To the design office,

We are a research group working with a fire brigade on forest fires. We need a tracked firefighting assistance robot that carries water and tools to the fire, wets the ground on both sides as it drives, and finds its way by itself or by remote control. We will build five a year for ourselves and partner brigades, and change the sensors between trials.

It carries 300 kg of water and tools, and on the way back a casualty of 120 kg. Empty it may weigh 550 kg. For our trailer it must stay within 1.6 m width, 2.0 m length and 1.5 m height, aerials included. It does 15 km/h on forest roads; loaded, walking pace is enough. It climbs 25 degrees loaded, presses no more than 30 kPa on the ground and clears stones of 100 mm. A charge lasts two hours at walking pace.

The spray needs 12 litres a minute at 4 bar, and a firefighter needs a hand lance with 4 m of free hose. Expect 35 °C, smoke, rain and hosing down.

A stop button brings it to rest from full speed within 2 s. Without power it holds on the slope, yet can be towed. Battery and computers must come out with the tank in place.

We own the sensors: two scanners 103 mm across, with four M4 threads below on an 84 mm circle and three M3 threads on top on a 44 mm circle, and a third scanner and a stereo camera, each with a 1/4-20 thread.

Parts and outside work should stay under 60,000 euros each, sensors excluded. The builder is a special-machinery workshop with machining, welding and assembly, and the usual suppliers for castings, mouldings, forgings, sheet metal, extrusions, printed parts, rubber, coatings and electronics.

Regards,
Project lead, field robotics

**Design reasoning**

**Loads first**

1. **Design mass.** 550 kg empty plus 300 kg gives 850 kg, or 8.34 kN. On 25° with 10% rolling resistance the belts must pull 8.34 × (0.423 + 0.091) = 4.3 kN. The brakes must hold 8.34 × 0.423 = 3.5 kN.

**Soft ground and a low belly**

2. **Belts 310 wide.** Four road axles a side give 540 of contact: 8340 / (2 × 0.31 × 0.54) = 25 kPa. Belts 200 wide would give 39 kPa. Four wheels would each need a footprint about 260 square, so tyres lose.

3. **Sprocket at the top of a triangle, 362 above the floor.** Set low at the belt's end, its axis would be 161.5 up (129.5 + 32 of belt), and the 214 motor flange in line with it would hang 54.5 above the floor. Raised, it leaves the belly as the lowest part between the belts, at 130. The idlers' treads run 8.6 clear of hard ground, so the robot turns on its road wheels; when it pitches, the idlers catch it.

4. **Belt tension by hand.** The rear axle slides 40 in its slots: 30 to slacken the belt, 10 for stretch. An M16 screw pushes it and the axle screws clamp it. There is no spring, so tension needs checking.

**300 litres above the belts**

5. **A flat tank with a sump.** Between the belts a tank 574 wide and 1340 long would need 390 of height, which is the room of battery and drives. So the tank, 1150 × 1340 × 200, lies above the belts. A sump 574 × 200 hangs ahead of the hull and lets the pump draw the last water. Together they hold about 340 litres.

6. **Welded 304 sheet, 2 mm.** A moulded plastic tank needs a mould, which five a year don't repay, and it softens near fire. Baffles of 1.5 mm, slotted into each other, damp the surge and carry load to the bearers. A beam 50 deep stands under each rack foot. With the casualty at 2 g a foot carries 600 N, 54 Nm in the beam: 54,000 / (1.5 × 50² / 6) = 86 MPa, leaving out the deck's help.

**One drive line per side**

7. **Motor, reducer and sprocket in line.** Two motors steer by speed difference. A chain from an inboard motor would run in grit; a direct motor would have to give 500 Nm. A 23 Nm motor (33 peak) through 16:1 at 95% gives 350 Nm (500 peak). The cord radius is 135.5, so the climb needs 4300 × 0.1355 / 2 = 290 Nm a side. At 293 rpm the belt runs 15 km/h.

8. **Belt pull stays out of the gears.** The output shaft runs in a 6008 bearing each side of the sprocket, 141 apart. At peak torque the belt pulls 500 / 0.1355 = 3.7 kN. The 35 stub has two key seats 5 deep; on the 25 core left between them, shear is 16 × 500,000 / (π × 25³) = 163 MPa, which calls for tempered 42CrMo4 (shear yield about 375 in bar over 40 thick); fatigue at the key seats has yet to be worked out.

9. **Sprocket of PA6 on a steel hub.** Steel bushes take the screws' preload and drive the plastic by their flanks.

10. **Brakes on the rotors.** 22 Nm × 16 = 352 Nm a side, or 5.2 kN at the belts against 3.5 needed. A cable from a twist-lock handle at the rear lifts each brake for towing.

**Reaching battery and computers under a full tank**

11. **Everything leaves sideways or downward.** The 80 kg battery slides out through a rear hatch on two rails. Inverters, contactor and safety controller stand on a 10 mm aluminium tray, let down from the belly; it is also heat sink and skid plate. Computer, sensor hub and radio ride on a drawer with 475 of travel, in a riser over the hull.

**Sensors that move between trials**

12. **Slotted 40 × 40 profile.** A welded frame would be lighter, but each new sensor would need drilling. The corner scanners lean 17° toward their corners, so their scan dips to the ground ahead of the belts and beside them; one M8 screw sets the tilt.

**Water**

13. **One 20 l/min pump at 4 bar.** Six tips take 15 and the lance 4; the rest returns to the tank. The lance branches off ahead of the solenoid valve, so it works with the spray off. Its free hose lies in a basket behind the tank.

**Stopping without a computer**

14. **Wired stop circuit.** Both mushroom buttons reach a safety controller through their own eight-core cable. The inverters brake at 0.3 g: 4.17 / 2.94 = 1.4 s. Down 25° that acts like (0.423 + 0.3) / 0.906 = 0.8 g, at which the loaded robot tips, so the ramp lasts 1.4 s from any speed: from the loaded robot's 6 km/h that is 1.67 / 1.4 = 1.2 m/s², or 0.12 g. Down more than 5° the controller allows 6 km/h at any load: at 15 km/h the motors' 2 × 4.4 kW hold back 2.1 kN, which the ramp alone takes with 700 kg, half the payload (700 × 2.94 = 2.1 kN). Up to 5° the rolling resistance, 10%, makes up for the slope, 9%; at 25° these 700 kg pull with 6.87 × 0.423 = 2.9 kN. Contactor and brakes drop 1.5 s after the stop begins.

**Making five a year without moulds**

- Hull: S235 and S355, laser-cut, folded, welded, powder coated.
- Motor guards: 304 sheet, laser-cut, folded.
- Tank: filmed 304 sheet, laser-cut, folded, TIG welded, outer seams polished.
- Shafts, hubs and sleeves: turned; bearing seats on the shafts ground.
- Drive housings: turned from 6061, bearing seats bored in one chucking with their locating diameters.
- Wheels and sprockets: PA6 rod, turned and milled after it has taken up its water, so that the press fits last.
- Frame: profile sawn, drilled and tapped.
- Sensor housing and gauge hood: printed PA12.
- Bought: belts, motors, reducers, brakes, encoders, battery, inverters, pump, valves, bearings, straps.

**Cables and hoses**

- 100 V leads are orange and stay inside the hull and the motor housings.
- Seven leads leave the hull through one split grommet in its cover.
- Drawer leads have 550 of slack for 475 of travel.
- Water hoses have 20 bore, the lance hose 9.

**Assembly and service**

1. Weld and coat the hull; fit lamps, battery socket, brake releases and motor guards.
2. Build each track unit both ways from its inner plate, push on the belt, fit the wheels, bolt the unit to the hull.
3. Fit power tray, battery, hatch, cover, drawer and riser.
4. Bolt on the frame, then the leak-tested tank on rubber strips.
5. Fit lid, pump, pipes and hoses; then rack, straps, posts and sensors.
6. Test every stop input with the robot on stands.

A belt comes off sideways once its outer wheels are off. The dip tube lifts out for cleaning its strainer.

**Check against the brief**

- Payload 300 kg: met by volume; frame and hull to be tested with a full tank. Filled to the brim, the tank holds 340 kg, so filling must stop, by the level gauge, at 300 kg less the tools on the rack.
- Casualty 120 kg: missed, for want of a backrest. The beams see 86 MPa at 2 g if four feet share evenly; 304 yields at 210. An off-centre load with the rack's own weight must be calculated, and the rack as a whole is to be load-tested. Its plate is 844 × 850, of which the fittings leave about 650 × 620 free, so an adult has to sit. Two straps from handrail to handrail hold the legs, and tools on the way out, but a fainting casualty would still topple over the rails. A backrest must hold the trunk, and fold down out of the mast scanner's view; its height, hinge and lock, and its load on the rack, have to be worked out. One who must lie can't ride: is that enough for the brigade?
- Empty mass 550 kg: not shown. The budget is 420; the pieces may add up to about 15% more, plus backrest, buffer and resistor. Their masses must be summed before release, then the robot weighed.
- Size: met, within 1600 × 2000 × 1500. 1403 wide over the scanner shields (1230 over the belts), 1736 long, 1350 high with the whip aerial.
- 15 km/h: met with the tank up to half full; rolling takes 0.69 × 4.17 = 2.9 of 8.8 kW. Above that, or with a casualty, the controller allows 6 km/h, which covers walking pace; down more than 5° it does so at any load.
- 25° slope: torque met, 290 of 350 Nm. The grip this needs, tan 25° + 0.1 for rolling = 0.57, is to be tested on forest soil. Stability to be tested on a tilt table.
- Ground pressure 30 kPa: met as a mean, 25 at the mass limit on firm ground; a full sump raises it at the front. The peak reaches 30 with the centre of gravity 540 / 6 × 0.2 = 18 off the contact's middle, so that centre must be found, and weight shifted if it lies beyond.
- Clearance 100: met, 130 under the belly. The sump stands about 95 ahead of the belts, so it meets a steep bank first.
- Two hours: to be tested. 90% of 8.8 kWh at about 2 kW gives nearly four.
- Spray 12 l/min at 4 bar: rated 15, with three tips a side to wet both; to be tested at the farthest tip.
- Free lance hose 4 m: met, 4.5.
- 35 °C, smoke, rain and hosing: to be tested. The motor housings should reach about 85 °C at rated loss, which burns a hand, so a guard of perforated sheet stands 8 off each; the heat is to be tested with these on. A housing's end, inside the belt's loop, stays open: it must cool before anyone works there.
- Stop within 2 s: 1.4 by calculation; to be tested.
- Hold without power: met, 5.2 against 3.5 kN. Towing: met, by the hand releases.
- Battery and computers out under the tank: met. The battery, 330 × 288 with its keel, passes a 340 × 291 opening; the drawer's travel brings the computer clear of the riser.
- Sensor threads: met, with holes for four M4 on 84 and three M3 on 44, and 1/4-20 for mast scanner and stereo camera.
- Finding its way, or remote control: computer, sensors and radio are fitted; to be tested with the software.
- 60,000 euros: not costed; parts and outside work must be priced before release. Mould-free parts, stock profile and bought drive units serve it.

Two more points stay open. A power loss at speed closes the brakes: that is about 0.7 g with 720 to 780 kg, close to the 0.8 g or so at which the loaded robot tips, and more when it is lighter, up to what the belts grip; this is to be tested. There is no brake resistor: charging ends at 90%, and the 0.88 kWh left takes about 380 m of descent at 850 kg, after which the robot must stop. The brigade must say whether it has longer descents; these would need a resistor for steady braking. Staying upright when the power fails at speed is thus a need still missed. Against the tipping, a 24 V buffer must hold the brakes off while the inverters ramp the robot down into a resistor sized for one stop; both have to be worked out. The brakes must close once the belts stand still, after 1.5 s at most, or the robot rolls back on a climb.

The model below doesn't have the backrest, the buffer and the resistor yet. Each keeps someone from being hurt, so all three hold up its release.

design.py (build123d, millimetres) builds the pieces and their assembly, and ends with product, the parts list, where each made piece names the folder of its shop programs. Part 1 of 6:

FILE: design.py
"""Tracked firefighting assistance robot: electric carrier, stainless tank with spray pipes, sensor frame.

x to the right, y to the rear, z up; the origin lies on the floor under the sprocket axis.
"""

from functools import cache
from math import acos, atan2, cos, degrees, hypot, radians, sin, tan

from build123d import *


sides = (-1, 1)
coarse = {3: 0.5, 4: 0.7, 5: 0.8, 6: 1, 8: 1.25, 10: 1.5, 12: 1.75, 16: 2}
clear = {3: 3.4, 4: 4.5, 5: 5.5, 6: 6.6, 8: 9, 10: 11, 12: 13}
fine = 1.5  # pitch of the water ports and the cable glands
lead_in = 0.5
tripod_d, tripod_pitch = 6.35, 1.27  # 1/4-20 UNC, the thread of the mast scanner and the stereo camera
clinch_hole_d, closed_nut_hole_d = 6.4, 8.8  # for M5 clinch nuts, and closed ones of M6

# Belt and wheels. Sizes named _u are measured from the middle of the belt.
track_x = 460
belt_w, belt_t, tread_bars = 310, 12, 38  # pitch 71
tread_h, tread_t, tread_rib_u, tread_rib_h = 20, 9, 52, 8
belt_lugs, lug_w, lug_h, lug_root, lug_tip = 57, 86, 20, 26, 16  # three lugs are in mesh
guide_u, guide_w = 65, 16
sprocket_z, sprocket_r, sprocket_w, sprocket_teeth = 362, 129.5, 90, 18
sprocket_web, sprocket_dish_r = 26, 94
pocket_mouth, pocket_floor, pocket_depth, pocket_r = 33, 21, 22, 7
sprocket_hole_d, bush_d = 12, 20
road_d, road_y = 126, (-135, 45, 225, 405)
idler_d, idler_z, front_idler_y, rear_idler_y = 184, 132, -371, 596
wheel_u, wheel_w, wheel_dish, wheel_rim, tyre_t = 76, 40, 4, 7, 4
wheel_bite = 0.6  # the wheels press this far into the belt
road_z = tread_h + belt_t + road_d / 2 - wheel_bite
wheel_holes = {road_d: (18, 80), idler_d: (36, 114)}  # diameter and circle of the six holes
wheel_cap_d, wheel_cap_h, wheel_cap_grip = 58, 8, 5.5
cap_bore, cap_neck_d, cap_barb_d, cap_barb_at = 45.2, 47, 47.9, (1.3, 1.5, 1.95)  # from the fingers' tips: lead-in, crest, return
cap_mouth_d, cap_groove_d, cap_groove_w = 47.2, 48.1, 2.4
cap_gap, cap_gaps = 16, ((0, 1.2), (60, 0), (120, 0))  # angle, and depth in the rim
wheel_bearing, wheel_shoulder, shoulder_bore = (25, 47, 12), 6, 41  # 6005, one each side of the shoulder
bearing_us = (wheel_u, wheel_u + wheel_bearing[2] + wheel_shoulder)
washer_u = bearing_us[1] + wheel_bearing[2]
axle_washer = (10.5, 31, 4)

# Track frame
plate_u, plate_t = 50, 5
plate_out = plate_u + plate_t
plate_crown_r, plate_end_r = 100, 32
plate_windows = (((-75, 225, 22), (-80, 165, 16), (-10, 150, 16), (235, 150, 16), (70, 235, 22)), ((-250, 212, 10), (-160, 192, 14), (-135, 275, 12)))
axle_d, axle_thread, spacer_tube = wheel_bearing[0], 19, (36, 5)
sleeve_d, sleeve_bore, sleeve_foot_d, sleeve_foot_t = 32, 25.2, 42, 5
post_d, tie_post_thread, tie_post_r, tie_post_angle = 30, 24, 150, 78  # the tie posts flank the sprocket, at this angle from below
tension_travel, take_up = 40, 10  # of the travel, this much is left for a belt that stretches
yoke_w, yoke_bore, block_thread = 40, 25.5, 18
spanner_window = (434, 508, 112, 188)  # for the tension screw and its locknut
tension_block_y, tension_block_t, tension_block_h, tension_screw_z, tension_screw_l = 524, 25, 50, 15, 90
arm_y, arm_z, arm_w, arm_pin_x, arm_end = (-210, 315), 165, 40, 245, 20
arm_lug_t, arm_lug_r, arm_lug_h, arm_play, arm_pin_hole, arm_thread = 6, 22, 70, 1, 12.2, 28

# Drive, from the hull outward: encoder, brake, end shield, motor, reducer, bearing flange, hub, bearing cap
motor_l, motor_d, motor_flange_d, motor_flange_t, motor_wall = 100, 172, 214, 16, 20
stator_d, stator_bore, stator_l, stator_at, winding_l, rotor_d, rotor_bore = 150, 96.4, 50, 17, 10, 95, 36
front_bearing, rear_bearing = (25, 52, 15), (20, 47, 14)  # 6205 and 6204
shield_t, shield_spigot, shield_pcd, shield_thread = 14, 5, 161, 13
wave_washer = (39, rear_bearing[1], 2)  # as fitted
fin_root_d, fin_t, fin_pitch, fin_count = 166, 3, 12, 7  # cooling fins, as large across as the flange
guard_gap, guard_t, guard_lift, guard_hole_d, guard_seam = 8, 1.5, 5, 8, 4  # perforated sheet round the hot fins
guard_screws = [(a * 130, b * 30) for a in sides for b in sides]  # about the drive's axis
lead_hole_d, lead_hole_r, lead_angles = 9, 66.5, (256, 270, 284, 90)  # three phases and the thermistor
brake_d, brake_l, brake_pcd, brake_shaft_d, brake_key_at = 120, 48, 104, 18, -28
stirrup_at, stirrup_w, release_r, release_lever = -24, 10, 78, (18, 85, 4)  # the brake's hand release
release_switch_at, release_switch_l, release_switch_gap = (15, 71), 22, 0.5  # its plunger stands this far before the lever
release_switch_nose = 5  # threaded; it ends just past the anchor, on which the lever stops
encoder_d, encoder_l, encoder_pcd, encoder_shaft_d = 58, 24, 46, 10
reducer_d, reducer_l, reducer_pcd, pilot_d, pilot_l, ratio = 140, 78, 118, 60, 3, 16
sun_shaft_d, sun_shaft_l, sun_key_at = 20, 24, 112
hull_pcd = 192
tie_seat_d, tie_head, tie_window_d, tie_key_d = 14, 11, 14.5, 8  # the tie screws' counterbores, and the holes that pass their heads and their key
dowel_d, dowel_l, dowel_angles = 12, 50, (60, 120, 240, 300)  # on the tie screws' circle, in both faces of the reducer
dowel_wall, dowel_slit, dowel_tip_d, dowel_taper = 2.5, 1.5, 10.8, 2  # ISO 8752, as fitted; 12.5 across when free
dowel_seat, dowel_hole_l = 14, 14.5  # in the motor's wall; these holes are blind, so that no water comes through the hollow pins to the winding
hub_bearing, shaft_seal = (40, 68, 15), (55, 68, 8)  # 6008 and a double-lip seal
hub_bearing_u, land_chamfer = 63, 3
shaft_end_u = hub_bearing_u + hub_bearing[2]
flange_d, flange_t, flange_pcd, flange_thread, spigot_d = 176, 27, 150, 18, 90
cap_flange_t, cap_h, cap_plug_h, shim_t = 10, 38, 8, 1
shaft_short, shaft_thread, shaft_washer = 1, 28, (13, 48, 5)  # the shaft ends inside the outer bearing, so that its end screw clamps ring and hub
hub_u, hub_d, hub_flange_d, hub_flange_t, hub_pcd = 44, 70, 134, 14, 104
stub_d, stub_l, stub_key_u = 35, 46, -101
motor_key, stub_key, hub_key = (6, 6, 18), (10, 8, 40), (12, 8, 70)  # DIN 6885 A: width, height, length
key_seat = {6: (3.5, 2.8), 10: (5, 3.3), 12: (5, 3.3)}  # depth in the shaft and in the hub
slip = 0.04  # play of a pilot
press, outer_press, rotor_shrink = 0.012, 0.02, 0.05  # interference of inner rings, outer rings and rotor
stator_shrink = 0.22  # it goes into a housing at 180 C, and stays tight to 145 C
hub_bore = 39.98  # shrunk onto the output shaft at 150 C
wheel_press, bush_press = 0.24, 0.08  # in polyamide, which is turned after it has taken up its water; the wheel bearings, of clearance C3, stay tight to 90 C

# Hull
hull_x, hull_front, hull_rear, hull_floor, hull_top, hull_chamfer = 200, -262, 700, 142, 470, 15
pan_t, side_t = 3, 4
rib_y, rib_w, rib_t, rib_taper = 115, 30, 4, 40  # upright ribs flank each drive
cross_tube, cross_tube_z = (50, 20, 2), (262, 460)  # two tubes tie the sides together, under the drives and over them
rim_x, rim_t, rim_over, rim_in = 225, 8, 25, 15
rim_out, rim_lobe_d = 7, 24  # the rim stands out this far, with a lobe for each screw
riser_strip_w = 10  # a solid strip beside the gasket bears each wall of the riser
gasket_t, gasket_squeezed, cover_t = 3, 2, 3
gasket_stops = {6: 12, 8: 14}  # steel rings round the screws limit the squeeze
cover_z = hull_top + rim_t + gasket_squeezed + cover_t
riser_screws = [(s * 211, y) for s in sides for y in (-195, -85, 110, 285, 440, 595)]
cover_screws = [(x, y) for x in (-140, 0, 140) for y in (hull_front - 13, hull_rear + 13)]
nose_t, nose_z = 2, (160, 305)
nose_screws = [(s * 184, z) for s in sides for z in (172, 292)]
lamp_corners, lamp_rim = ((122, 217), (63, 205), (51, 178), (74, 179), (84, 188), (116, 193)), 2
lamp_lead, lamp_lead_d, lamp_lead_l = (88, 199), 8, 8
tow_z, tow_l, tow_root, tow_tip, tow_hole_d = 230, 62, 120, 50, 24
vent_z, vent_d, vent_pitch, fan_w, fan_t = 390, 112, 105, 120, 25  # for a 120 fan
vent_screws = [(a * vent_pitch / 2, b * vent_pitch / 2) for a in sides for b in sides]
vent_hood_w, vent_hood_span, vent_hood_d, vent_hood_wall, vent_insert_l = 130, (-80, 66), 50, 2, 9
release_gland_y, release_x, release_y, release_d, release_travel = 185, 275, 690, 14, 30  # the brakes' release cables
release_tab = (100, 60, 4)
battery_size, battery_foot, battery_y, battery_screw_y = (330, 424, 284), 9, 430, 654
battery_front = battery_y - battery_size[1] / 2
floor_rail_w, floor_rail_x, floor_rail_y = 20, 150, (battery_front, 680)
rail_top = hull_floor + pan_t + floor_rail_w
keel_h, keel_play, keel_lead = 4, 0.5, (8, 60)  # the battery's keel runs between the rails
battery_stop_t, battery_stop_top, battery_plug_z, battery_plug = 4, 240, 195, (170, 28, 24)
guide_pin_x, guide_pin_d, guide_pin_l = 135, 16, 36
socket_size, socket_holes = (190, 30, 44), [(a * 104, b * 12) for a in sides for b in sides]
catch_after, catch_t, catch_w = 200, 0.8, 40  # the battery is caught this far out, while its middle is still over the rails
hatch_x, hatch_z, hatch_t, hatch_lip = 194, (143, 468), 3, 22  # the battery slides out at the rear
hatch_opening, hatch_band = (170, 160, 451), (149, 462)
hatch_screws = [(s * 183, z) for s in sides for z in (167, 259, 351, 443)]
charge_at, charge_d = (-110, 250), 32
tray_x, tray_y, tray_t, tray_opening, tray_sink_d = 194, (-211, 209), 10, (166, -183, 181), 13.5  # the power tray is let down from the floor
tray_nose, tray_ramp, bilge_at = 10, 8, (0, 150)  # it is the skid plate too: ramps ahead of its gasket and behind it, and a drain
tray_screws = [(x, y) for x in (-181, -60, 60, 181) for y in (-197, 195)] + [(s * 181, y) for s in sides for y in (-66, 64)]
tray_z = hull_floor - gasket_squeezed
foot_t = 4  # mounting feet of the bought electrical units

# Electrical units: size, places, screw holes
inverter_size, inverter_at, inverter_holes = (130, 136, 55), [(s * 80, -95) for s in sides], [(a * 52, b * 75) for a in sides for b in sides]
converter_size, converter_at, converter_holes = (90, 116, 45), (-115, 75), [(0, b * 65) for b in sides]
contactor_size, contactor_at, contactor_holes = (56, 60, 60), (-10, 35), [(a * 35, 0) for a in sides]
safety_size, safety_at, safety_holes = (80, 45, 95), (-10, 102), [(a * 48, 0) for a in sides]
board_size, board_corner_r, board_at, board_lift = (110, 140, 1.6), 3, (105, 75), 25
board_holes = [(a * 50, b * 65) for a in sides for b in sides]
board_plugs = {"supply": (-46, 48), "safety": (-46, 25), "contactor": (-46, 6), "fan": (-46, -7), "battery": (-46, -20), "data": (-46, -35), "can": (-46, -51),
               "lamps": (46, -51), "left brake": (46, -33), "right brake": (46, -18), "water": (46, 2), "module": (46, 24), "pump": (46, 48)}
computer_size, computer_at, computer_holes = (200, 160, 56), (0, 520), [(a * 110, b * 60) for a in sides for b in sides]
hub_box_size, hub_box_at, hub_box_holes = (170, 110, 56), (45, 270), [(0, b * 64) for b in sides]
radio_size, radio_at, radio_holes = (80, 110, 56), (-95, 270), [(0, b * 64) for b in sides]
imu_size, imu_at, imu_holes = (42, 56, 24), (70, -60), [(a * 29, 0) for a in sides]
buffer_h = 10
grommet_at, grommet_d, grommet_pcd, grommet_ways = (60, 80), 60, 32, {"module": 8, "stop": 6, "data": 5, "wake": 5, "water": 6, "pump": 9, "buttons": 6}  # the cables' diameters

# Riser
riser_x, riser_y, riser_top, riser_t = 185, (-220, 665), 568, 4
riser_gland_d, riser_gland_z = 25, 525
front_glands = {"whip": -150, "left scanner": -110, "camera": -30, "thermal": 30, "right scanner": 110, "front antenna": 150}
rear_glands = {"deck": -125, "tilted antenna": -85, "rack whip": -45, "rear antenna": 76, "water": 116, "pump": 156}
thin_leads = ("whip", "thermal", "front antenna", "tilted antenna", "rack whip", "rear antenna")  # 3 across
stop_gland_d, stop_gland_at = 20, (-160, 508)  # for the stop buttons' cable, which passes under the master switch
riser_slot, riser_slot_z, riser_slot_y = (6, 30), 518, range(260, 401, 20)
tie_mount_y, tie_mount_z, tie_mount_d = (200, 470), 546, 6
master_switch_at, button_hole_d = (635, 540), 22.5
drawer_x, drawer_y, drawer_t, drawer_travel = 179, (120, 770), 3, 475  # the electronics slide out at the rear
drawer_z = cover_z + drawer_t
drawer_grip, drawer_grip_y = (110, 26), 745
button_x, button_y, button_neck_d, button_d, button_h = 150, (134, 640), 12, 22, 6.2
drawer_buttons = [(s * button_x, y) for y in button_y for s in sides]
drawer_fan_at, drawer_fan_w, drawer_vent_d, drawer_vent_pitch, cowl_t, cowl_floor = (20, 524), 60, 56, 50, 12, 3  # for a 60 fan
drawer_vent_screws = [(a * drawer_vent_pitch / 2, b * drawer_vent_pitch / 2) for a in sides for b in sides]
bearer_screws_y = (-150, 100, 350, 600)

# Frame of slotted profile
profile, slot_w, slot_lip, slot_room, slot_depth, slot_floor, core_d = 40, 8.2, 4.3, 20, 11, 14, 6.8
head_hole_d, core_thread, safety_washer = 13.5, 22, (8.4, 13, 0.8)
frame_x, rail_z, front_rail_y, rear_rail_y = 580, 628, -615, 780
side_rail_x, long_bearer_x, long_bearer_front = 460, 160, -335
bearer_y = (-310, 475)
frame_top = rail_z + profile / 2
post_x = frame_x - profile / 2
post_l, short_post_l, mast_l = 488, 337, 405
tall_posts = ((-post_x, front_rail_y), (post_x, front_rail_y), (-post_x, rear_rail_y))
short_post = (post_x, rear_rail_y)
gusset_l, gusset_screw, gusset_t = 75, 42, 6
brace_d, brace_wall, brace_top, brace_flat = 15, 1.5, 940, 26
brace_run = bearer_y[0] - front_rail_y
brace_l = hypot(brace_run, brace_top - rail_z)
cube_wall, cube_screw, ground_plane_d, ground_plane_t = 4, 13, 100, 2
head_screws = [(0, s * cube_screw) for s in sides]
end_cap_t, slot_cover_l = 4, 96

# Scanners and cameras
scanner_z, scanner_swing, scanner_tilt = 1072, 45, 17
swivel_h, swivel_base, swivel_arm, swivel_reach, tongue_t, tongue_l = 30, 10, 8, 67, 14, 20
tilt_t, tilt_r, tilt_top, tilt_offset, tilt_screw, tilt_thread = 16, 16, 26, 2, 11, 12
shade_d, shade_t, shade_grip, shade_floor, shade_sink_d = 160, 6, 5, 2.5, 11.2
scanner_d, scanner_h, scanner_pcd = 103, 76, 84
scanner_flute, scanner_flutes, scanner_flute_arc, scanner_flute_z = (3, 2), 15, 105, (5, 19)
mast_cap_d, mast_cap_h = 52, 4
mast_foot_d, mast_foot_h, mast_collar_d, mast_collar_h = 40, 18, 46, 6
camera_size, camera_z, camera_out, bracket_w, bracket_t = (175, 33, 30), 662, 38, 42, 3
bracket_reach, cheek_from, cheek_low = 52, 10, -14
thermal_size, thermal_out, lens_d = (bracket_w - 2 * bracket_t, 28, 24), 32, 14  # between the bracket's cheeks

# Tank
tank_x, tank_front, tank_rear, tank_floor, deck_z, tank_t = 575, -588, 752, 650, 850, 2
sump_x, sump_rear, sump_floor = 287, -390, 265
front_crease, sump_crease, root_gap = 10, 12, 0.15  # the two front walls are butt welded
baffle_t, baffle_x, cross_baffle_y, baffle_gap = 1.5, 160, (bearer_y[0], 85, bearer_y[1]), 20  # two cross baffles stand over the bearers
baffle_hole_d, drain_arch_d, air_notch_d, baffle_tab, baffle_slot = 110, 45, 24, 30, 2
long_holes, long_tabs, long_gaps = (-460, -205, -20, 185, 375, 610), (-500, -205, -20, 185, 375, 610), (-360, -112, 280, 545)
cross_holes, cross_tabs, cross_gaps = (-480, -320, 0, 320, 480), (-500, -370, -240, 240, 370, 500), (-440, -90, 90, 440)
deck_beam_h, deck_beam_flange, deck_beam_tabs = 50, 40, (260, 395, 485)  # a beam under each foot of the rack, from the long baffle to the wall
tank_bolt_x = (-390, -250, 250, 390)
tank_bolts = [(x, y) for y in bearer_y for x in tank_bolt_x]
boss_d, boss_h, boss_thread, boss_pilot_d = 30, 27, 21, 22.4
strip_t, strip_l = tank_floor - frame_top, 1140
port_d, socket_d, socket_l = 20, 28, 20
drain_at, vent_at, probe_at = (0, -490), (200, 300), (120, 20)
sign_size, sign_t, front_sign_z, side_sign_at = (244, 98), 1, 797, (51, 776)

# Lid
lid_y, neck_d, neck_h = -405, 300, 44
lid_d, lid_crown_r, lid_dome_r, lid_brim_r, lid_rise, lid_skirt, lid_t = 330, 80, 150, 142, 34, 8, 2
lid_ring = (284, 318, 12)
lid_z = deck_z + neck_h + 8  # underside of the brim; the ring is squeezed by a third
hinge_x, hinge_z, hinge_lug_t, hinge_lug_r, lid_opens = -184, 912, 8, 12, 115
swing_eye_d, swing_eye_w, swing_thread = 18, 9, 22  # DIN 444 B M8
cheek_t, cheek_gap, cheek_end, cheek_top = 3, swing_eye_w + 0.5, 190, 962
arm_spacers = ((hinge_x - 2, hinge_z + 22), (0, 950))
swing_x, swing_z, swing_l, swing_opens = 170, 880, 100, 28
swing_stop = (swing_x + 21, swing_z + 16)
pin_d, pin_grip, pin_groove_d, pin_clip_t, spacer_d = 8, cheek_gap + 2 * cheek_t + 0.4, 6, 0.7, 14

# Water system
stand_x, stand_y, stand_z = (234, 473), (-580, -165), 915
dip_at, dip_z, dip_wall, pipe_d, pipe_wall = (195, -548), (313, 910), 3, 20, 2
dip_port_d, dip_socket_d, dip_socket_l, dip_gland_h = 32, 38, 16, 28  # with the gland unscrewed, tube and strainer lift out through the socket
strainer_d, strainer_l = 28, 38
suction_x, suction_z, hose_d, barb_l = 230, 975, 26, 24
tail_l, bead_d, bead_at = 25, 21.4, (4, 6, 7)
pump_at, pump_inlet, pump_holes = (302, -345), -22, [(a * 58, y) for a in sides for y in (30, 135)]
regulator_at, regulator_holes, valve_x = (356, -485), [(s * 29, -s * 22) for s in sides], 428
return_at, return_hole_d = (regulator_at[0] - 52, regulator_at[1]), 46  # the surplus goes back to the tank
branch_x, lance_barb_d, lance_hose_d, lance_slot_y = regulator_at[0] + 30, 9, 15, (-392, -338)  # the lance is fed ahead of the solenoid valve
hose_x, hose_lift, hose_under_stand, hose_hump = 155, 9.5, -225, (630, 700, 886)  # its hose is clipped to the deck, and climbs over the cross hose
hose_holders_y, holder_reach, holder_t = (-150, 230, 600), 19, 2
basket_x, basket_d, basket_z, basket_t, basket_screw_x = 168, 124, (610, 720), 2, 110  # an open basket behind the tank takes the free 4.5 m
basket_hole_d, basket_holes_x = 16, (-140, 0, 140)
coil_h, coil_first, coil_pitch, coil_corners, coil_end_z = 140, 16, 17, 22, 795
hood_at, hood_size, hood_wall, gauge_d, gauge_z = (286, -550), (78, 50, 80), 3, 52, 41
hood_foot, hood_holes = 30, [(a * 22, 33) for a in sides]
spray_x, spray_z, spray_y, nozzle_y = 505, 950, (-528, 545), (-490, 5, 500)
nipple_d, nipple_bore, nipple_x, nozzle_x, nozzle_z = 14, 7, (5, 42), 575, 1029
carrier_x, carrier_y, carrier_z, carrier_legs, carrier_leg_w, carrier_foot = 523, (-520, 740), (900, 956), (-420, 160, 450, 700), 40, 48
carrier_slot, carrier_slot_pitch, carrier_slot_z, carrier_stud = (6, 16), 55, carrier_z[1] - 13, 38
carrier_slots = [y for y in range(carrier_y[0] + carrier_slot_pitch, carrier_y[1], carrier_slot_pitch) if min(abs(y - n) for n in nozzle_y) > 20]
saddle_y = [y - 17 for y in carrier_legs if y < spray_y[1]]

# Rack and what stands on it
rack_x, rack_y, rack_z, rack_tube, rack_wall = 440, (-130, 690), 934, 30, 2
rack_bars_y, rack_feet_y, rack_foot_d, rack_foot_thread = (143, 417), (-90, 650), 25, 18
rack_plate_x, rack_plate_t = 422, 3
rack_top = rack_z + rack_plate_t
rack_screw_x, rack_access_d = (-400, 400), 16
rack_screws = [(x, y) for x in rack_screw_x for y in (*rack_y, *rack_bars_y)]
dimple_d, dimple_h, dimple_pitch, dimple_count, dimple_y = 40, 7, 90, 7, 315
handrail_d, handrail_y, handrail_z, handrail_r = 25, (-50, 510), 1022, 50
strap_w, strap_t, strap_y = 50, 2, (240, 430)
housing_at, housing_size, housing_wall, housing_holes = (-211, -55), (120, 90, 67), 4, [(a * 68, 0) for a in sides]
visor_size, visor_t = (112, 36), 2
stop_button_at, reset_button_at, toggle_at = (-15, 12), (20, 12), (44, 12)
station_at, station_size, station_holes = (-361, 344), (72, 68, 50), [(0, b * 41) for b in sides]
whip_at, rod_antenna_at, tilted_antenna_at, mast_plug_at = (345, 90), (364, 180), (-275, 645), (91, 645)
router_at, router_size, router_holes, router_seams = (-412, -253), (165, 110, 52), [(0, b * 64) for b in sides], (24, 36)
deck_box_at, deck_box_size, deck_box_holes = (-265, 130), (150, 110, 46), [(0, b * 64) for b in sides]
lance_x, lance_y, lance_z, lance_clips = -552, (-380, 730), 882, (130, 620)
rack_feet = [(s * rack_x, y) for s in sides for y in rack_feet_y]
carrier_studs = [(s * (carrier_x - carrier_stud), y) for s in sides for y in carrier_legs]
holder_studs = [(hose_x + holder_reach, y) for y in hose_holders_y]


# ---------------------------------------------------------------- Sketches and features

UP, DOWN, FRONT, REAR, RIGHT = (0, 0, 1), (0, 0, -1), (0, -1, 0), (0, 1, 0), (1, 0, 0)
BASE = (Align.CENTER, Align.CENTER, Align.MIN)
CUT = Mode.SUBTRACT


def circle_of(pcd, count, start=0):
    return [polar(pcd / 2, start + k * 360 / count) for k in range(count)]


def polar(r, angle):
    return r * cos(radians(angle)), r * sin(radians(angle))


def around(at, holes):
    return [(at[0] + x, at[1] + y) for x, y in holes]


def level(points, z):
    return [(x, y, z) for x, y in points]


def facing(point, way):
    """A place whose z points along way."""
    return Plane(origin=point, z_dir=way).location


def corner_points(points, k, reach):
    before, here, after = (Vector(*points[i % len(points)]) for i in (k - 1, k, k + 1))
    return here + (before - here).normalized() * reach, here + (after - here).normalized() * reach


def rounded_corner(points, k, r):
    """Start, middle and end of the arc of radius r in corner k."""
    here = Vector(*points[k])
    a, b = (p - here for p in corner_points(points, k, 1))
    half = acos(a.dot(b)) / 2
    return here + a * (r / tan(half)), here + (a + b).normalized() * (r / sin(half) - r), here + b * (r / tan(half))


def outline(plane, *corners):
    """A closed sketch through corners (x, y), or (x, y, radius) where they are round."""
    points = [c[:2] for c in corners]
    arcs = [rounded_corner(points, k, c[2]) if len(c) > 2 else (Vector(*c),) for k, c in enumerate(corners)]
    with BuildSketch(plane) as sketch:
        with BuildLine():
            for arc, following in zip(arcs, arcs[1:] + arcs[:1]):
                if len(arc) > 1:
                    ThreePointArc(*arc)
                if (arc[-1] - following[0]).length > 1e-6:
                    Line(arc[-1], following[0])
        make_face()
    return sketch.sketch


def half_section(*corners):
    """The sketch of a turned piece: corners (radius, z), or (radius, z, chamfer)."""
    points = [c[:2] for c in corners]
    broken = [corner_points(points, k, c[2]) if len(c) > 2 else (Vector(*c),) for k, c in enumerate(corners)]
    return outline(Plane.XZ, *[(p.X, p.Y) for pair in broken for p in pair])


def folded_corners(line, t, r):
    """Corners of the section of bent sheet: its metal lies left of the line; r is the inside radius where a corner gives none."""
    ways = [(Vector(*b[:2]) - Vector(*a[:2])).normalized() for a, b in zip(line, line[1:])]
    near, far = [], []
    for corner, a, b in zip(line, ways[:1] + ways, ways + ways[-1:]):
        point, inside = corner[:2], corner[2] if len(corner) > 2 else r
        other = Vector(*point) + Vector(-a.Y - b.Y, a.X + b.X) * (t / (1 + a.dot(b)))
        turn = a.cross(b).Z
        radii = [(), ()] if abs(turn) < 1e-9 else [(inside + t,), (inside,)] if turn > 0 else [(inside,), (inside + t,)]
        near.append((*point, *radii[0]))
        far.append((other.X, other.Y, *radii[1]))
    return near + far[::-1]


def folded(plane, line, t, r):
    return outline(plane, *folded_corners(line, t, r))


def wrapped(plane, circles, grow=0):
    """The sketch inside a taut band round circles (x, y, radius), listed anticlockwise."""
    pairs = list(zip(circles, circles[1:] + circles[:1]))
    leave = [degrees(atan2(b[1] - a[1], b[0] - a[0]) - acos((a[2] - b[2]) / hypot(b[0] - a[0], b[1] - a[1]))) for a, b in pairs]
    with BuildSketch(plane) as sketch:
        with BuildLine():
            for k, (a, b) in enumerate(pairs):
                CenterArc(a[:2], a[2] + grow, leave[k - 1], (leave[k] - leave[k - 1]) % 360)
                Line(Vector(*a[:2]) + polar(a[2] + grow, leave[k]), Vector(*b[:2]) + polar(b[2] + grow, leave[k]))
        make_face()
    return sketch.sketch


def panel(x0, x1, y0, y1, r=0, plane=Plane.XY):
    return outline(plane, *[(x, y, r) if r else (x, y) for x, y in ((x0, y0), (x1, y0), (x1, y1), (x0, y1))])


def centred(w, d, r=0, z=0):
    return panel(-w / 2, w / 2, -d / 2, d / 2, r, Plane.XY.offset(z))


def hexagon(across, z=0):
    return outline(Plane.XY.offset(z), *circle_of(across / cos(radians(30)), 6))


def course(points, r):
    """The centre line of a pipe or hose through corners, with bends of radius r."""
    arcs = [(Vector(*points[0]),), *(rounded_corner(points, k, r) for k in range(1, len(points) - 1)), (Vector(*points[-1]),)]
    edges = [Edge.make_three_point_arc(*arc) for arc in arcs[1:-1]]
    return Wire(edges + [Edge.make_line(a[-1], b[0]) for a, b in zip(arcs, arcs[1:]) if (a[-1] - b[0]).length > 1e-6])


def swept_tube(points, r, d, bore):
    with BuildPart() as tube:
        with BuildSketch(Plane(origin=points[0], z_dir=Vector(*points[1]) - Vector(*points[0]))):
            Circle(d / 2)
            Circle(bore / 2, mode=CUT)
        sweep(path=course(points, r))
    return tube.part


def boss(d, points, way, length, mode=Mode.ADD):
    with Locations(*[facing(p, way) for p in points]):
        Cylinder(d / 2, length, align=BASE, mode=mode)


def drill(d, points, way, depth):
    boss(d, points, way, depth, CUT)


def blind(d, points, way, depth):
    """A drilled hole that ends in the drill's point."""
    with Locations(*[facing(p, way) for p in points]):
        add(drill_tool(d, depth), mode=CUT)


def tap(d, points, way, depth):
    """A blind thread; its core hole runs three pitches further."""
    drill(d, points, way, depth)
    blind(d - coarse[d], points, way, depth + 3 * coarse[d])


@cache
def drill_tool(d, depth):
    with BuildPart() as tool:
        revolve(half_section((0, 0), (d / 2, 0), (d / 2, depth), (0, depth + d / 2 / tan(radians(59)))))
    return tool.part


def key_pocket(key, shaft_d, z, side=1):
    """The seat of a parallel key, on the shaft's +x or -x side."""
    w, _, length = key
    extrude(panel(-w / 2, w / 2, z - length / 2, z + length / 2, w / 2, Plane.YZ.offset(side * (shaft_d / 2 - key_seat[w][0]))), side * w, mode=CUT)


def keyway(key, bore, z0, z1, twice=False):
    reach = bore / 2 + key_seat[key[0]][1]
    extrude(panel(-reach * twice, reach, -key[0] / 2, key[0] / 2, plane=Plane.XY.offset(z0)), z1 - z0, mode=CUT)


@cache
def ring(bore, d, length):
    with BuildPart() as piece:
        Cylinder(d / 2, length, align=BASE)
        drill(bore, [(0, 0, 0)], UP, length)
    return piece.part


# ---------------------------------------------------------------- Standard parts

cap_heads = {3: (5.5, 2.5), 4: (7, 3), 5: (8.5, 4), 6: (10, 5), 8: (13, 6), 10: (16, 8), 12: (18, 10)}
button_heads = {3: (5.7, 1.65, 2), 4: (7.6, 2.2, 2.5), 5: (9.5, 2.75, 3), 6: (10.5, 3.3, 4), tripod_d: (11.1, 3.35, 4), 8: (14, 4.4, 5), 10: (17.5, 5.5, 6)}
hexagons = {4: (7, 2.8, 3.2), 5: (8, 3.5, 4.7), 6: (10, 4, 5.2), 8: (13, 5.3, 6.8), 10: (16, 6.4, 8.4), 12: (18, 7.5, 10.8), 16: (24, 10, 14.8)}  # across flats, head, nut
locknut_h = {4: 5, 5: 6.2, 6: 7, 10: 11.4, 12: 14.4}


@cache
def cap_screw(d, length):
    head, key = cap_heads[d]
    with BuildPart() as screw:
        revolve(half_section((0, -length), (d / 2, -length, 0.4), (d / 2, 0), (head / 2, 0), (head / 2, d, d / 10), (0, d)))
        extrude(hexagon(key, d), -0.55 * d, mode=CUT)
    return screw.part


@cache
def button_screw(d, length):
    head, h, key = button_heads[d]
    with BuildPart() as screw:
        revolve(half_section((0, -length), (d / 2, -length, 0.4), (d / 2, 0), (head / 2, 0), (head / 2, 0.15 * h), (0.42 * head, 0.6 * h), (0.23 * head, h), (0, h)))
        extrude(hexagon(key, h), -0.6 * h, mode=CUT)
    return screw.part


@cache
def countersunk_screw(d, length):
    with BuildPart() as screw:
        revolve(half_section((0, -length), (d / 2, -length, 0.4), (d / 2, -0.62 * d), (1.12 * d, 0), (0, 0)))
        extrude(hexagon(0.6 * d), -0.4 * d, mode=CUT)
    return screw.part


@cache
def hex_bolt(d, length):
    with BuildPart() as bolt:
        extrude(hexagon(hexagons[d][0]), hexagons[d][1])
        revolve(half_section((0, -length), (d / 2, -length, 0.6), (d / 2, 0), (0, 0)))
    return bolt.part


@cache
def nut(d, locking=True):
    across, _, h = hexagons[d]
    with BuildPart() as piece:
        extrude(hexagon(across), h)
        if locking:
            revolve(half_section((0, h), (0.47 * across, h), (0.4 * across, locknut_h[d]), (0, locknut_h[d])))
        drill(d, [(0, 0, 0)], UP, 2 * h)
    return piece.part


@cache
def race(bore, d, w):
    with BuildPart() as piece:
        revolve(half_section((bore / 2, 0, 0.6), (d / 2, 0, 0.6), (d / 2, w, 0.6), (bore / 2, w, 0.6)))
    return piece.part


def race_d(size):
    return round(size[0] + 0.32 * (size[1] - size[0]), 1)


def inner_ring(size):
    return race(size[0], race_d(size), size[2])


def outer_ring(size):
    return race(race_d(size) + 0.2, size[1], size[2])


@cache
def make_key(key):
    """DIN 6885 A; it lies along y on z = 0."""
    with BuildPart() as piece:
        extrude(centred(key[0], key[2], key[0] / 2), key[1])
    return piece.part


@cache
def make_dowel():
    r, bore, tip = dowel_d / 2, dowel_d / 2 - dowel_wall, dowel_tip_d / 2
    with BuildPart() as dowel:  # a spring pin: its slit gives where two pieces' holes lie a tenth apart, so that all four go in and bear without play
        revolve(half_section((bore, 0), (tip, 0), (r, dowel_taper), (r, dowel_l - dowel_taper), (tip, dowel_l), (bore, dowel_l)))
        extrude(panel(0, dowel_d, -dowel_slit / 2, dowel_slit / 2), dowel_l, mode=CUT)
    return dowel.part


@cache
def make_shaft_seal():
    bore, d, w = shaft_seal
    with BuildPart() as seal:  # its two lips press on the shaft
        revolve(half_section((d / 2, 0), (d / 2, w), (bore / 2 + 1, w), (bore / 2 - 0.3, w - 1), (bore / 2 + 1, w - 3), (bore / 2 - 0.3, 2), (bore / 2 + 1, 0)))
    return seal.part


@cache
def make_clinch_nut():
    with BuildPart() as piece:
        revolve(half_section((2.5, -0.9), (3.2, -0.9), (3.2, 0), (4.35, 0), (4.35, 2), (2.5, 2)))
    return piece.part


@cache
def make_closed_nut():
    r = closed_nut_hole_d / 2
    with BuildPart() as piece:
        revolve(half_section((3, -2.2), (r, -2.2), (r, 0), (5.5, 0), (5.5, 10.5, 1), (0, 10.5), (0, 8), (3, 8)))
    return piece.part


@cache
def make_stud(d, length):
    with BuildPart() as stud:
        revolve(half_section((0, 0), (d / 2, 0), (d / 2, length, d / 10), (0, length)))
    return stud.part


def gasket_stop(d):
    return ring(d + 0.1, gasket_stops[d], gasket_squeezed)


@cache
def gland(d, across, h, bore):
    r, dome = d / 2, 0.56 * across
    with BuildPart() as piece:
        revolve(half_section((0, -8), (r, -8), (r, 5.5), (dome, 5.5), (dome, h - 5), (r, h), (0, h)))
        extrude(hexagon(across), 3.5)
        drill(bore, [(0, 0, -8)], UP, h + 8)
    return piece.part


@cache
def make_slot_nut():
    """For slot 8, which runs along x; z = 0 is the profile's face."""
    with BuildPart() as piece:
        extrude(centred(20, 13.5, z=-slot_lip), -6)
        extrude(centred(20, 7.8, z=-slot_lip), 2.5)
        drill(8, [(0, 0, 0)], DOWN, slot_depth)
    return piece.part


# ---------------------------------------------------------------- Running gear

road_r, idler_r = road_d / 2 - wheel_bite, idler_d / 2 - wheel_bite
belt_circles = [(0, sprocket_z, sprocket_r), (front_idler_y, idler_z, idler_r), (road_y[0], road_z, road_r), (road_y[-1], road_z, road_r), (rear_idler_y, idler_z, idler_r)]
fixed_axles = [(front_idler_y, idler_z), *((y, road_z) for y in road_y)]
tie_posts = around((0, sprocket_z), [polar(tie_post_r, s * tie_post_angle - 90) for s in sides])
dowels = [polar(reducer_pcd / 2, angle) for angle in dowel_angles]
tie_screws = circle_of(reducer_pcd, 6, 30)  # one long key reaches them from outside, through bearing cap, plates, sprocket and hub
plate_dowels, plate_tie_holes = (around((0, sprocket_z), [(y, x) for x, y in holes]) for holes in (dowels, tie_screws))


def tread_bar(high_middle):
    """x across the belt, z outward from its cord line."""
    out, edge, rib = belt_t / 2, belt_w / 2, tread_rib_u
    high, low = out + tread_h, out + tread_h - 6
    if high_middle:
        crest = [(edge, out + 6), (rib + 30, low), (rib, high), (-rib, high), (-rib - 30, low), (-edge, out + 6)]
    else:
        crest = [(edge, out + 4), (edge - 18, high), (rib, high), (rib - 25, low), (25 - rib, low), (-rib, high), (18 - edge, high), (-edge, out + 4)]
    with BuildPart() as bar:
        extrude(outline(Plane.XZ, (-edge, 0), (edge, 0), *crest), tread_t / 2, both=True)
        for s in sides:
            extrude(outline(Plane.YZ.offset(s * rib), (-20, 0), (20, 0), (12, high - 1), (-12, high - 1)), tread_t / 2, both=True)
    return bar.part


def lug_row():
    """A drive lug between its two guide lugs."""
    out = belt_t / 2
    lug = [(-lug_root / 2, 0), (lug_root / 2, 0), (lug_root / 2, -out), (lug_tip / 2, -out - lug_h), (-lug_tip / 2, -out - lug_h), (-lug_root / 2, -out)]
    with BuildPart() as row:
        for u, w in ((0, lug_w), (-guide_u, guide_w), (guide_u, guide_w)):
            extrude(outline(Plane.YZ.offset(u), *lug), w / 2, both=True)
    return row.part


def along_belt(count):
    """Evenly spaced places on the cord line, from the top of the sprocket."""
    cord = wrapped(Plane.YZ, belt_circles, belt_t / 2).wire()
    start, places = cord.param_at_point((0, 0, sprocket_z + sprocket_r + belt_t / 2)), []
    for k in range(count):
        where = (start + k / count) % 1
        point, out = cord.position_at(where), cord.tangent_at(where).cross(Vector(1, 0, 0))
        places.append(Plane(origin=point, x_dir=(1, 0, 0), z_dir=out if out.dot(point - Vector(0, 0, sprocket_z / 2)) > 0 else -out).location)
    return places


@cache
def make_belt():
    bars, lugs = [tread_bar(False), tread_bar(True)], lug_row()
    with BuildPart() as belt:
        extrude(wrapped(Plane.YZ, belt_circles, belt_t), belt_w / 2, both=True)
        for s in sides:
            extrude(wrapped(Plane.YZ.offset(s * tread_rib_u), belt_circles, belt_t + tread_rib_h), tread_t / 3, both=True)
        extrude(wrapped(Plane.YZ, belt_circles), belt_w / 2, both=True, mode=CUT)
        add([place * bars[k % 2] for k, place in enumerate(along_belt(tread_bars))])
        add([place * lugs for place in along_belt(belt_lugs)])
    return belt.part


shoulder_span = (wheel_bearing[2], wheel_bearing[2] + wheel_shoulder)
cap_groove = (washer_u - wheel_u, washer_u - wheel_u + cap_groove_w)


def wheel(d):
    r, seat, floor = d / 2 - tyre_t, (wheel_bearing[1] - wheel_press) / 2, wheel_w - wheel_dish
    dish, (hole_d, hole_pcd) = r - wheel_rim, wheel_holes[d]
    mouth, groove, ledge = cap_mouth_d / 2, cap_groove_d / 2, shoulder_bore / 2
    with BuildPart() as piece:
        revolve(half_section((seat, 0, 0.8), (r, 0, 1), (r, wheel_w, 1), (dish + 2, wheel_w), (dish, floor), (mouth, floor, lead_in), (mouth, cap_groove[1]), (groove, cap_groove[1]),
                             (groove, cap_groove[0]), (seat, cap_groove[0]), (seat, shoulder_span[1]), (ledge, shoulder_span[1]), (ledge, shoulder_span[0]), (seat, shoulder_span[0])))
        drill(hole_d, level(circle_of(hole_pcd, 6), 0), UP, wheel_w)
    return piece.part


@cache
def make_road_wheel():
    return wheel(road_d)


@cache
def make_idler_wheel():
    return wheel(idler_d)


def make_road_tyre():
    return ring(road_d - 2 * tyre_t, road_d, wheel_w - 2)


def make_idler_tyre():
    return ring(idler_d - 2 * tyre_t, idler_d, wheel_w - 2)


def wheel_cap_blank():
    r, bore, neck, barb = wheel_cap_d / 2, cap_bore / 2, cap_neck_d / 2, cap_barb_d / 2
    rise, crest, back = (z - wheel_cap_grip for z in cap_barb_at)
    with BuildPart() as blank:
        revolve(half_section((0, wheel_cap_h - 2), (bore, wheel_cap_h - 2), (bore, -wheel_cap_grip), (barb - 0.6, -wheel_cap_grip), (barb, rise), (barb, crest), (neck, back), (neck, 0),
                             (r, 0), (r, 3), (r - 5, wheel_cap_h), (0, wheel_cap_h)))
    return blank.part


@cache
def make_wheel_cap():
    with BuildPart() as cap:  # six fingers snap into the wheel; the deeper gaps take a screwdriver
        add(wheel_cap_blank())
        for angle, depth in cap_gaps:
            with Locations(Pos(0, 0, -wheel_cap_grip) * Rot(0, 0, angle)):
                Box(2 * wheel_cap_d, cap_gap, wheel_cap_grip + depth, align=BASE, mode=CUT)
    return cap.part


axle_fit, axle_end = axle_d - 0.02, washer_u - 0.5


@cache
def make_axle():
    r, end = axle_fit / 2, axle_end
    with BuildPart() as axle:  # a plain bar; its end screws clamp bearings, sleeves, plates and spacer
        revolve(half_section((0, -end), (r, -end, lead_in), (r, end, lead_in), (0, end)))
        for s in sides:
            tap(10, [(0, 0, s * end)], (0, 0, -s), axle_thread)
    return axle.part


@cache
def make_axle_spacer():
    d, wall = spacer_tube
    with BuildPart() as spacer:
        revolve(half_section((d / 2 - wall, -plate_u), (d / 2, -plate_u, lead_in), (d / 2, plate_u, lead_in), (d / 2 - wall, plate_u)))
    return spacer.part


@cache
def make_tension_yoke():
    with BuildPart() as yoke:  # the rear axle's spacer, which keeps it square while the screw pushes
        Box(yoke_w, yoke_w, 2 * plate_u)
        drill(yoke_bore, [(0, 0, -plate_u)], UP, 2 * plate_u)
    return yoke.part


@cache
def make_sleeve():
    r, bore, foot, length = sleeve_d / 2, sleeve_bore / 2, sleeve_foot_d / 2, wheel_u - plate_out
    with BuildPart() as sleeve:
        revolve(half_section((bore, 0), (foot, 0, 0.3), (foot, sleeve_foot_t, 0.3), (r, sleeve_foot_t), (r, length, 0.3), (bore, length, lead_in)))
    return sleeve.part


def make_bearing_spacer():
    return ring(sleeve_bore, sleeve_d, wheel_shoulder)


def make_axle_washer():
    return ring(*axle_washer)


@cache
def make_track_plate():
    """Flat in x (the robot's y) and y (its z)."""
    slot_end = rear_idler_y + take_up
    edge = [(0, sprocket_z, plate_crown_r), (front_idler_y, idler_z, plate_end_r), (road_y[0], road_z, plate_end_r), (road_y[-1], road_z, plate_end_r), (slot_end, idler_z, plate_end_r)]
    slot = axle_d + 0.4
    with BuildPart() as plate:
        extrude(wrapped(Plane.XY, edge), plate_t)
        for window in plate_windows:
            extrude(wrapped(Plane.XY, list(window)), plate_t, mode=CUT)
        drill(spigot_d + 0.2, [(0, sprocket_z, 0)], UP, plate_t)
        drill(clear[10], level(around((0, sprocket_z), circle_of(flange_pcd, 6, 30)) + tie_posts, 0), UP, plate_t)
        drill(dowel_d, level(plate_dowels, 0), UP, plate_t)
        drill(tie_window_d, level(plate_tie_holes, 0), UP, plate_t)
        drill(axle_d + 0.3, level(fixed_axles, 0), UP, plate_t)
        drill(clear[12], [(y, arm_z, 0) for y in arm_y], UP, plate_t)
        drill(clear[8], [(tension_block_y, idler_z + s * tension_screw_z, 0) for s in sides], UP, plate_t)
        extrude(panel(slot_end - tension_travel - slot / 2, slot_end + slot / 2, idler_z - slot / 2, idler_z + slot / 2, slot / 2), plate_t, mode=CUT)
        extrude(panel(*spanner_window, 10), plate_t, mode=CUT)
    return plate.part


@cache
def make_frame_post():
    with BuildPart() as post:
        revolve(half_section((clear[12] / 2, -plate_u), (post_d / 2, -plate_u, lead_in), (post_d / 2, plate_u, lead_in), (clear[12] / 2, plate_u)))
    return post.part


@cache
def make_tie_post():
    with BuildPart() as post:  # it ties the crowns of the two plates, which carry the sprocket's bearings
        revolve(half_section((0, -plate_u), (post_d / 2, -plate_u, lead_in), (post_d / 2, plate_u, lead_in), (0, plate_u)))
        for s in sides:
            tap(10, [(0, 0, s * plate_u)], (0, 0, -s), tie_post_thread)
    return post.part


@cache
def make_tension_block():
    with BuildPart() as block:
        Box(2 * plate_u, tension_block_t, tension_block_h)
        drill(16, [(0, -tension_block_t / 2, 0)], REAR, tension_block_t)
        for s in sides:
            tap(8, [(s * plate_u, 0, k * tension_screw_z) for k in sides], (-s, 0, 0), block_thread)
    return block.part


arm_l = track_x - plate_out - arm_pin_x


@cache
def make_track_arm():
    """Along x from its pin to the track plate."""
    with BuildPart() as arm:
        extrude(panel(-arm_w / 2, arm_w / 2, -arm_w / 2, arm_w / 2, plane=Plane.YZ.offset(-arm_end)), arm_l + arm_end)
        drill(arm_pin_hole, [(0, -arm_w / 2, 0)], REAR, arm_w)
        tap(12, [(arm_l, 0, 0)], (-1, 0, 0), arm_thread)
    return arm.part


# ---------------------------------------------------------------- Drive; z points away from the hull

def sprocket_pocket():
    floor, mouth = sprocket_r - pocket_depth, sprocket_r + 2
    return [(mouth, pocket_mouth / 2), (floor, pocket_floor / 2, pocket_r), (floor, -pocket_floor / 2, pocket_r), (mouth, -pocket_mouth / 2)]


def sprocket_blank():
    bore, web, rim = hub_d / 2, sprocket_web / 2, sprocket_w / 2
    half = [(bore, web, lead_in), (sprocket_dish_r, web), (sprocket_dish_r, rim, 1), (sprocket_r, rim)]
    with BuildPart() as blank:
        revolve(half_section(*half, *[(c[0], -c[1], *c[2:]) for c in half[::-1]]))
    return blank.part


sprocket_screws = circle_of(hub_pcd, 6)


@cache
def make_sprocket():
    with BuildPart() as sprocket:
        add(sprocket_blank())
        with BuildSketch():
            with PolarLocations(0, sprocket_teeth):
                add(outline(Plane.XY, *sprocket_pocket()))
        extrude(amount=sprocket_w / 2, both=True, mode=CUT)
        drill(bush_d, level(sprocket_screws, sprocket_web / 2), DOWN, sprocket_web)
        drill(sprocket_hole_d, level(tie_screws, sprocket_web / 2), DOWN, sprocket_web)
    return sprocket.part

@cache
def make_sprocket_bush():
    bore, r = clear[12] / 2, (bush_d + bush_press) / 2
    with BuildPart() as bush:  # it takes the screw's preload, and drives the polyamide by its flank
        revolve(half_section((bore, 0), (r, 0), (r, sprocket_web, lead_in), (bore, sprocket_web)))
    return bush.part


@cache
def make_sprocket_hub():
    bore, land, seat, face = hub_bore / 2, shaft_seal[0] / 2, hub_d / 2 - 0.05, -sprocket_web / 2
    with BuildPart() as hub:
        revolve(half_section((bore, -hub_u, lead_in), (seat, -hub_u, lead_in), (seat, face - hub_flange_t), (hub_flange_d / 2, face - hub_flange_t, 1), (hub_flange_d / 2, face, lead_in),
                             (seat, face), (seat, -face, 1), (land, -face), (land, hub_bearing_u, land_chamfer), (bore, hub_bearing_u, lead_in)))
        drill(12, level(sprocket_screws, face), DOWN, hub_flange_t)
        drill(tie_key_d, level(tie_screws, face), DOWN, hub_flange_t)
        keyway(hub_key, hub_bearing[0], -hub_u, hub_bearing_u)
    return hub.part


@cache
def make_output_shaft():
    r, land, stub, end = (hub_bearing[0] + press) / 2, shaft_seal[0] / 2, stub_d / 2 - 0.01, shaft_end_u - shaft_short
    with BuildPart() as shaft:
        revolve(half_section((0, -shaft_end_u - stub_l), (stub, -shaft_end_u - stub_l, 1), (stub, -shaft_end_u), (r, -shaft_end_u, lead_in), (r, -hub_bearing_u), (land, -hub_bearing_u, land_chamfer),
                             (land, -hub_u, 0.8), (r, -hub_u), (r, end, 1), (0, end)))
        tap(12, [(0, 0, end)], DOWN, shaft_thread)
        key_pocket(hub_key, hub_bearing[0], 0)
        for s in sides:
            key_pocket(stub_key, stub_d, stub_key_u, s)
    return shaft.part


def make_shaft_washer():
    return ring(*shaft_washer)


@cache
def make_bearing_flange():
    """z = 0 lies on the inner track plate."""
    seat, floor = (hub_bearing[1] - outer_press) / 2, plate_out - shaft_end_u
    with BuildPart() as flange:
        revolve(half_section((pilot_d / 2, -flange_t, lead_in), (flange_d / 2, -flange_t, 1), (flange_d / 2, 0, 1), (spigot_d / 2 - 0.1, 0), (spigot_d / 2 - 0.1, plate_t, lead_in),
                             (seat, plate_t, 0.8), (seat, floor), (pilot_d / 2, floor)))
        tap(10, level(circle_of(flange_pcd, 6), 0), DOWN, flange_thread)
        drill(clear[8], level(tie_screws, 0), DOWN, flange_t)
        drill(tie_seat_d, level(tie_screws, 0), DOWN, tie_head)
        drill(dowel_d, level(dowels, 0), DOWN, flange_t)
    return flange.part


@cache
def make_bearing_cap():
    """z = 0 lies on its shim."""
    seat, floor, tip = (hub_bearing[1] - outer_press) / 2, shaft_end_u - plate_out - shim_t, -plate_t - shim_t
    with BuildPart() as cap:
        revolve(half_section((pilot_d / 2, cap_h, lead_in), (spigot_d / 2, cap_h, 3), (spigot_d / 2, cap_flange_t), (flange_d / 2, cap_flange_t, 2), (flange_d / 2, 0, lead_in), (spigot_d / 2 - 0.1, 0), (spigot_d / 2 - 0.1, tip, lead_in),
                             (seat, tip, 0.8), (seat, floor), (pilot_d / 2, floor)))
        drill(clear[10], level(circle_of(flange_pcd, 6), 0), UP, cap_flange_t)
        drill(tie_key_d, level(tie_screws, 0), UP, cap_flange_t)
    return cap.part


@cache
def make_cap_plug():
    """From its outer face."""
    r = pilot_d / 2 + 0.1
    with BuildPart() as plug:
        revolve(half_section((0, 0), (r, 0, lead_in), (r, -cap_plug_h, 0.8), (r - 2, -cap_plug_h), (r - 2, -2), (0, -2)))
    return plug.part


@cache
def make_bearing_shim():
    with BuildPart() as shim:  # its thickness is picked at assembly, so that the two ball bearings aren't drawn against each other
        add(ring(spigot_d + 0.4, flange_d, shim_t))
        drill(clear[10], level(circle_of(flange_pcd, 6), 0), UP, shim_t)
        drill(tie_key_d, level(tie_screws, 0), UP, shim_t)
    return shim.part


wall_at = motor_l - motor_wall
fin_grooves = [(motor_flange_t + k * fin_pitch, motor_flange_t + (k + 1) * fin_pitch - fin_t) for k in range(fin_count)]


@cache
def make_motor_housing():
    """z = 0 lies on the hull."""
    seat, core_end, ledge = front_bearing[1] / 2, stator_at + stator_l, stator_d / 2 - 2
    with BuildPart() as housing:
        revolve(half_section((stator_d / 2, 0, 1), (motor_flange_d / 2, 0, 1), (motor_flange_d / 2, motor_l, lead_in), (pilot_d / 2, motor_l, lead_in),
                             (pilot_d / 2, motor_l - pilot_l), (seat - 4, motor_l - pilot_l), (seat - 4, wall_at + front_bearing[2]), (seat, wall_at + front_bearing[2]), (seat, wall_at, lead_in),
                             (ledge, wall_at), (ledge, core_end), (stator_d / 2, core_end)))
        for low, high in fin_grooves:
            revolve(panel(fin_root_d / 2, motor_flange_d / 2, low, high, plane=Plane.XZ), mode=CUT)
        drill(10, level(circle_of(hull_pcd, 8, 22.5), 0), UP, motor_flange_t)
        tap(5, level(circle_of(shield_pcd, 6), 0), UP, shield_thread)
        drill(8, level(tie_screws, wall_at), UP, motor_wall)
        blind(dowel_d, level(dowels, motor_l), DOWN, dowel_hole_l)
    return housing.part


@cache
def make_motor_guard():
    """x points away from the hull, and z up, from the drive's axis."""
    r = motor_flange_d / 2 + guard_gap + guard_t
    corners = [polar(r / cos(radians(22.5)), 45 * k - 67.5) for k in range(8)]
    with BuildPart() as guard:  # eight-sided, so that it stays within the belt's loop; its seam lies below
        extrude(folded(Plane.YZ.offset(guard_lift), [*corners, (corners[0][0] - guard_seam, -r)], guard_t, guard_t), motor_l - guard_lift)
        for y, z in guard_screws:
            k = -1 if y < 0 else 1
            extrude(folded(Plane.XY.offset(z), [(0, y + k * 10), (0, k * (r - guard_t)), (2 * guard_lift, k * (r - guard_t))][::k], guard_t, guard_t), 12, both=True)
        extrude(panel(0, rim_x - hull_x + 3, -r, r, plane=Plane.XY.offset(hull_top - sprocket_z - 3)), r, mode=CUT)  # clears the hull's rim and cover
        for a in range(0, 180, 45):
            way, along = Vector(0, *polar(1, a)), Vector(0, *polar(1, a + 90))
            drill(guard_hole_d, [Vector(x, 0, 0) - way * r + along * u for x in range(40 if a else 16, 89, 12) for u in range(-36, 37, 12)], way, 2 * r)
        drill(clear[6], [(0, y, z) for y, z in guard_screws], RIGHT, guard_t)
    return guard.part


@cache
def make_end_shield():
    seat, spigot, floor = rear_bearing[1] / 2, (stator_d - slip) / 2, shield_spigot - rear_bearing[2] - wave_washer[2]
    with BuildPart() as shield:  # its rim is the drive's pilot in the hull
        revolve(half_section((20, -shield_t), (motor_d / 2, -shield_t, 1), (motor_d / 2, 0, 0.3), (spigot, 0), (spigot, shield_spigot, lead_in), (seat, shield_spigot, lead_in), (seat, floor), (20, floor)))
        drill(clear[5], level(circle_of(shield_pcd, 6), -shield_t), UP, shield_t)
        drill(6, level(circle_of(brake_pcd, 3), -shield_t), UP, shield_t + shield_spigot)
        drill(lead_hole_d, level([polar(lead_hole_r, a) for a in lead_angles], -shield_t), UP, shield_t + shield_spigot)
    return shield.part


brake_end = -shield_t - brake_l


@cache
def make_rotor_shaft():
    rear, front, core = (rear_bearing[0] + press) / 2, (front_bearing[0] + press) / 2, (rotor_bore + rotor_shrink) / 2
    tail, brake, sun = encoder_shaft_d / 2 - 0.01, brake_shaft_d / 2 - 0.01, sun_shaft_d / 2 - 0.01
    step, core_end, start = shield_spigot - rear_bearing[2], stator_at + stator_l, brake_end - encoder_l + 4
    with BuildPart() as shaft:
        revolve(half_section((0, start), (tail, start, lead_in), (tail, brake_end + 6), (brake, brake_end + 6, lead_in), (brake, step), (rear, step, lead_in), (rear, shield_spigot), (13.5, shield_spigot), (13.5, stator_at),
                             (core, stator_at, 1), (core, core_end), (21, core_end), (21, core_end + 5), (16, core_end + 5), (16, wall_at), (front, wall_at), (front, wall_at + front_bearing[2], lead_in),
                             (sun, wall_at + front_bearing[2]), (sun, motor_l + sun_shaft_l, 1), (0, motor_l + sun_shaft_l)))
        key_pocket(motor_key, brake_shaft_d, brake_key_at)
        key_pocket(motor_key, sun_shaft_d, sun_key_at)
    return shaft.part
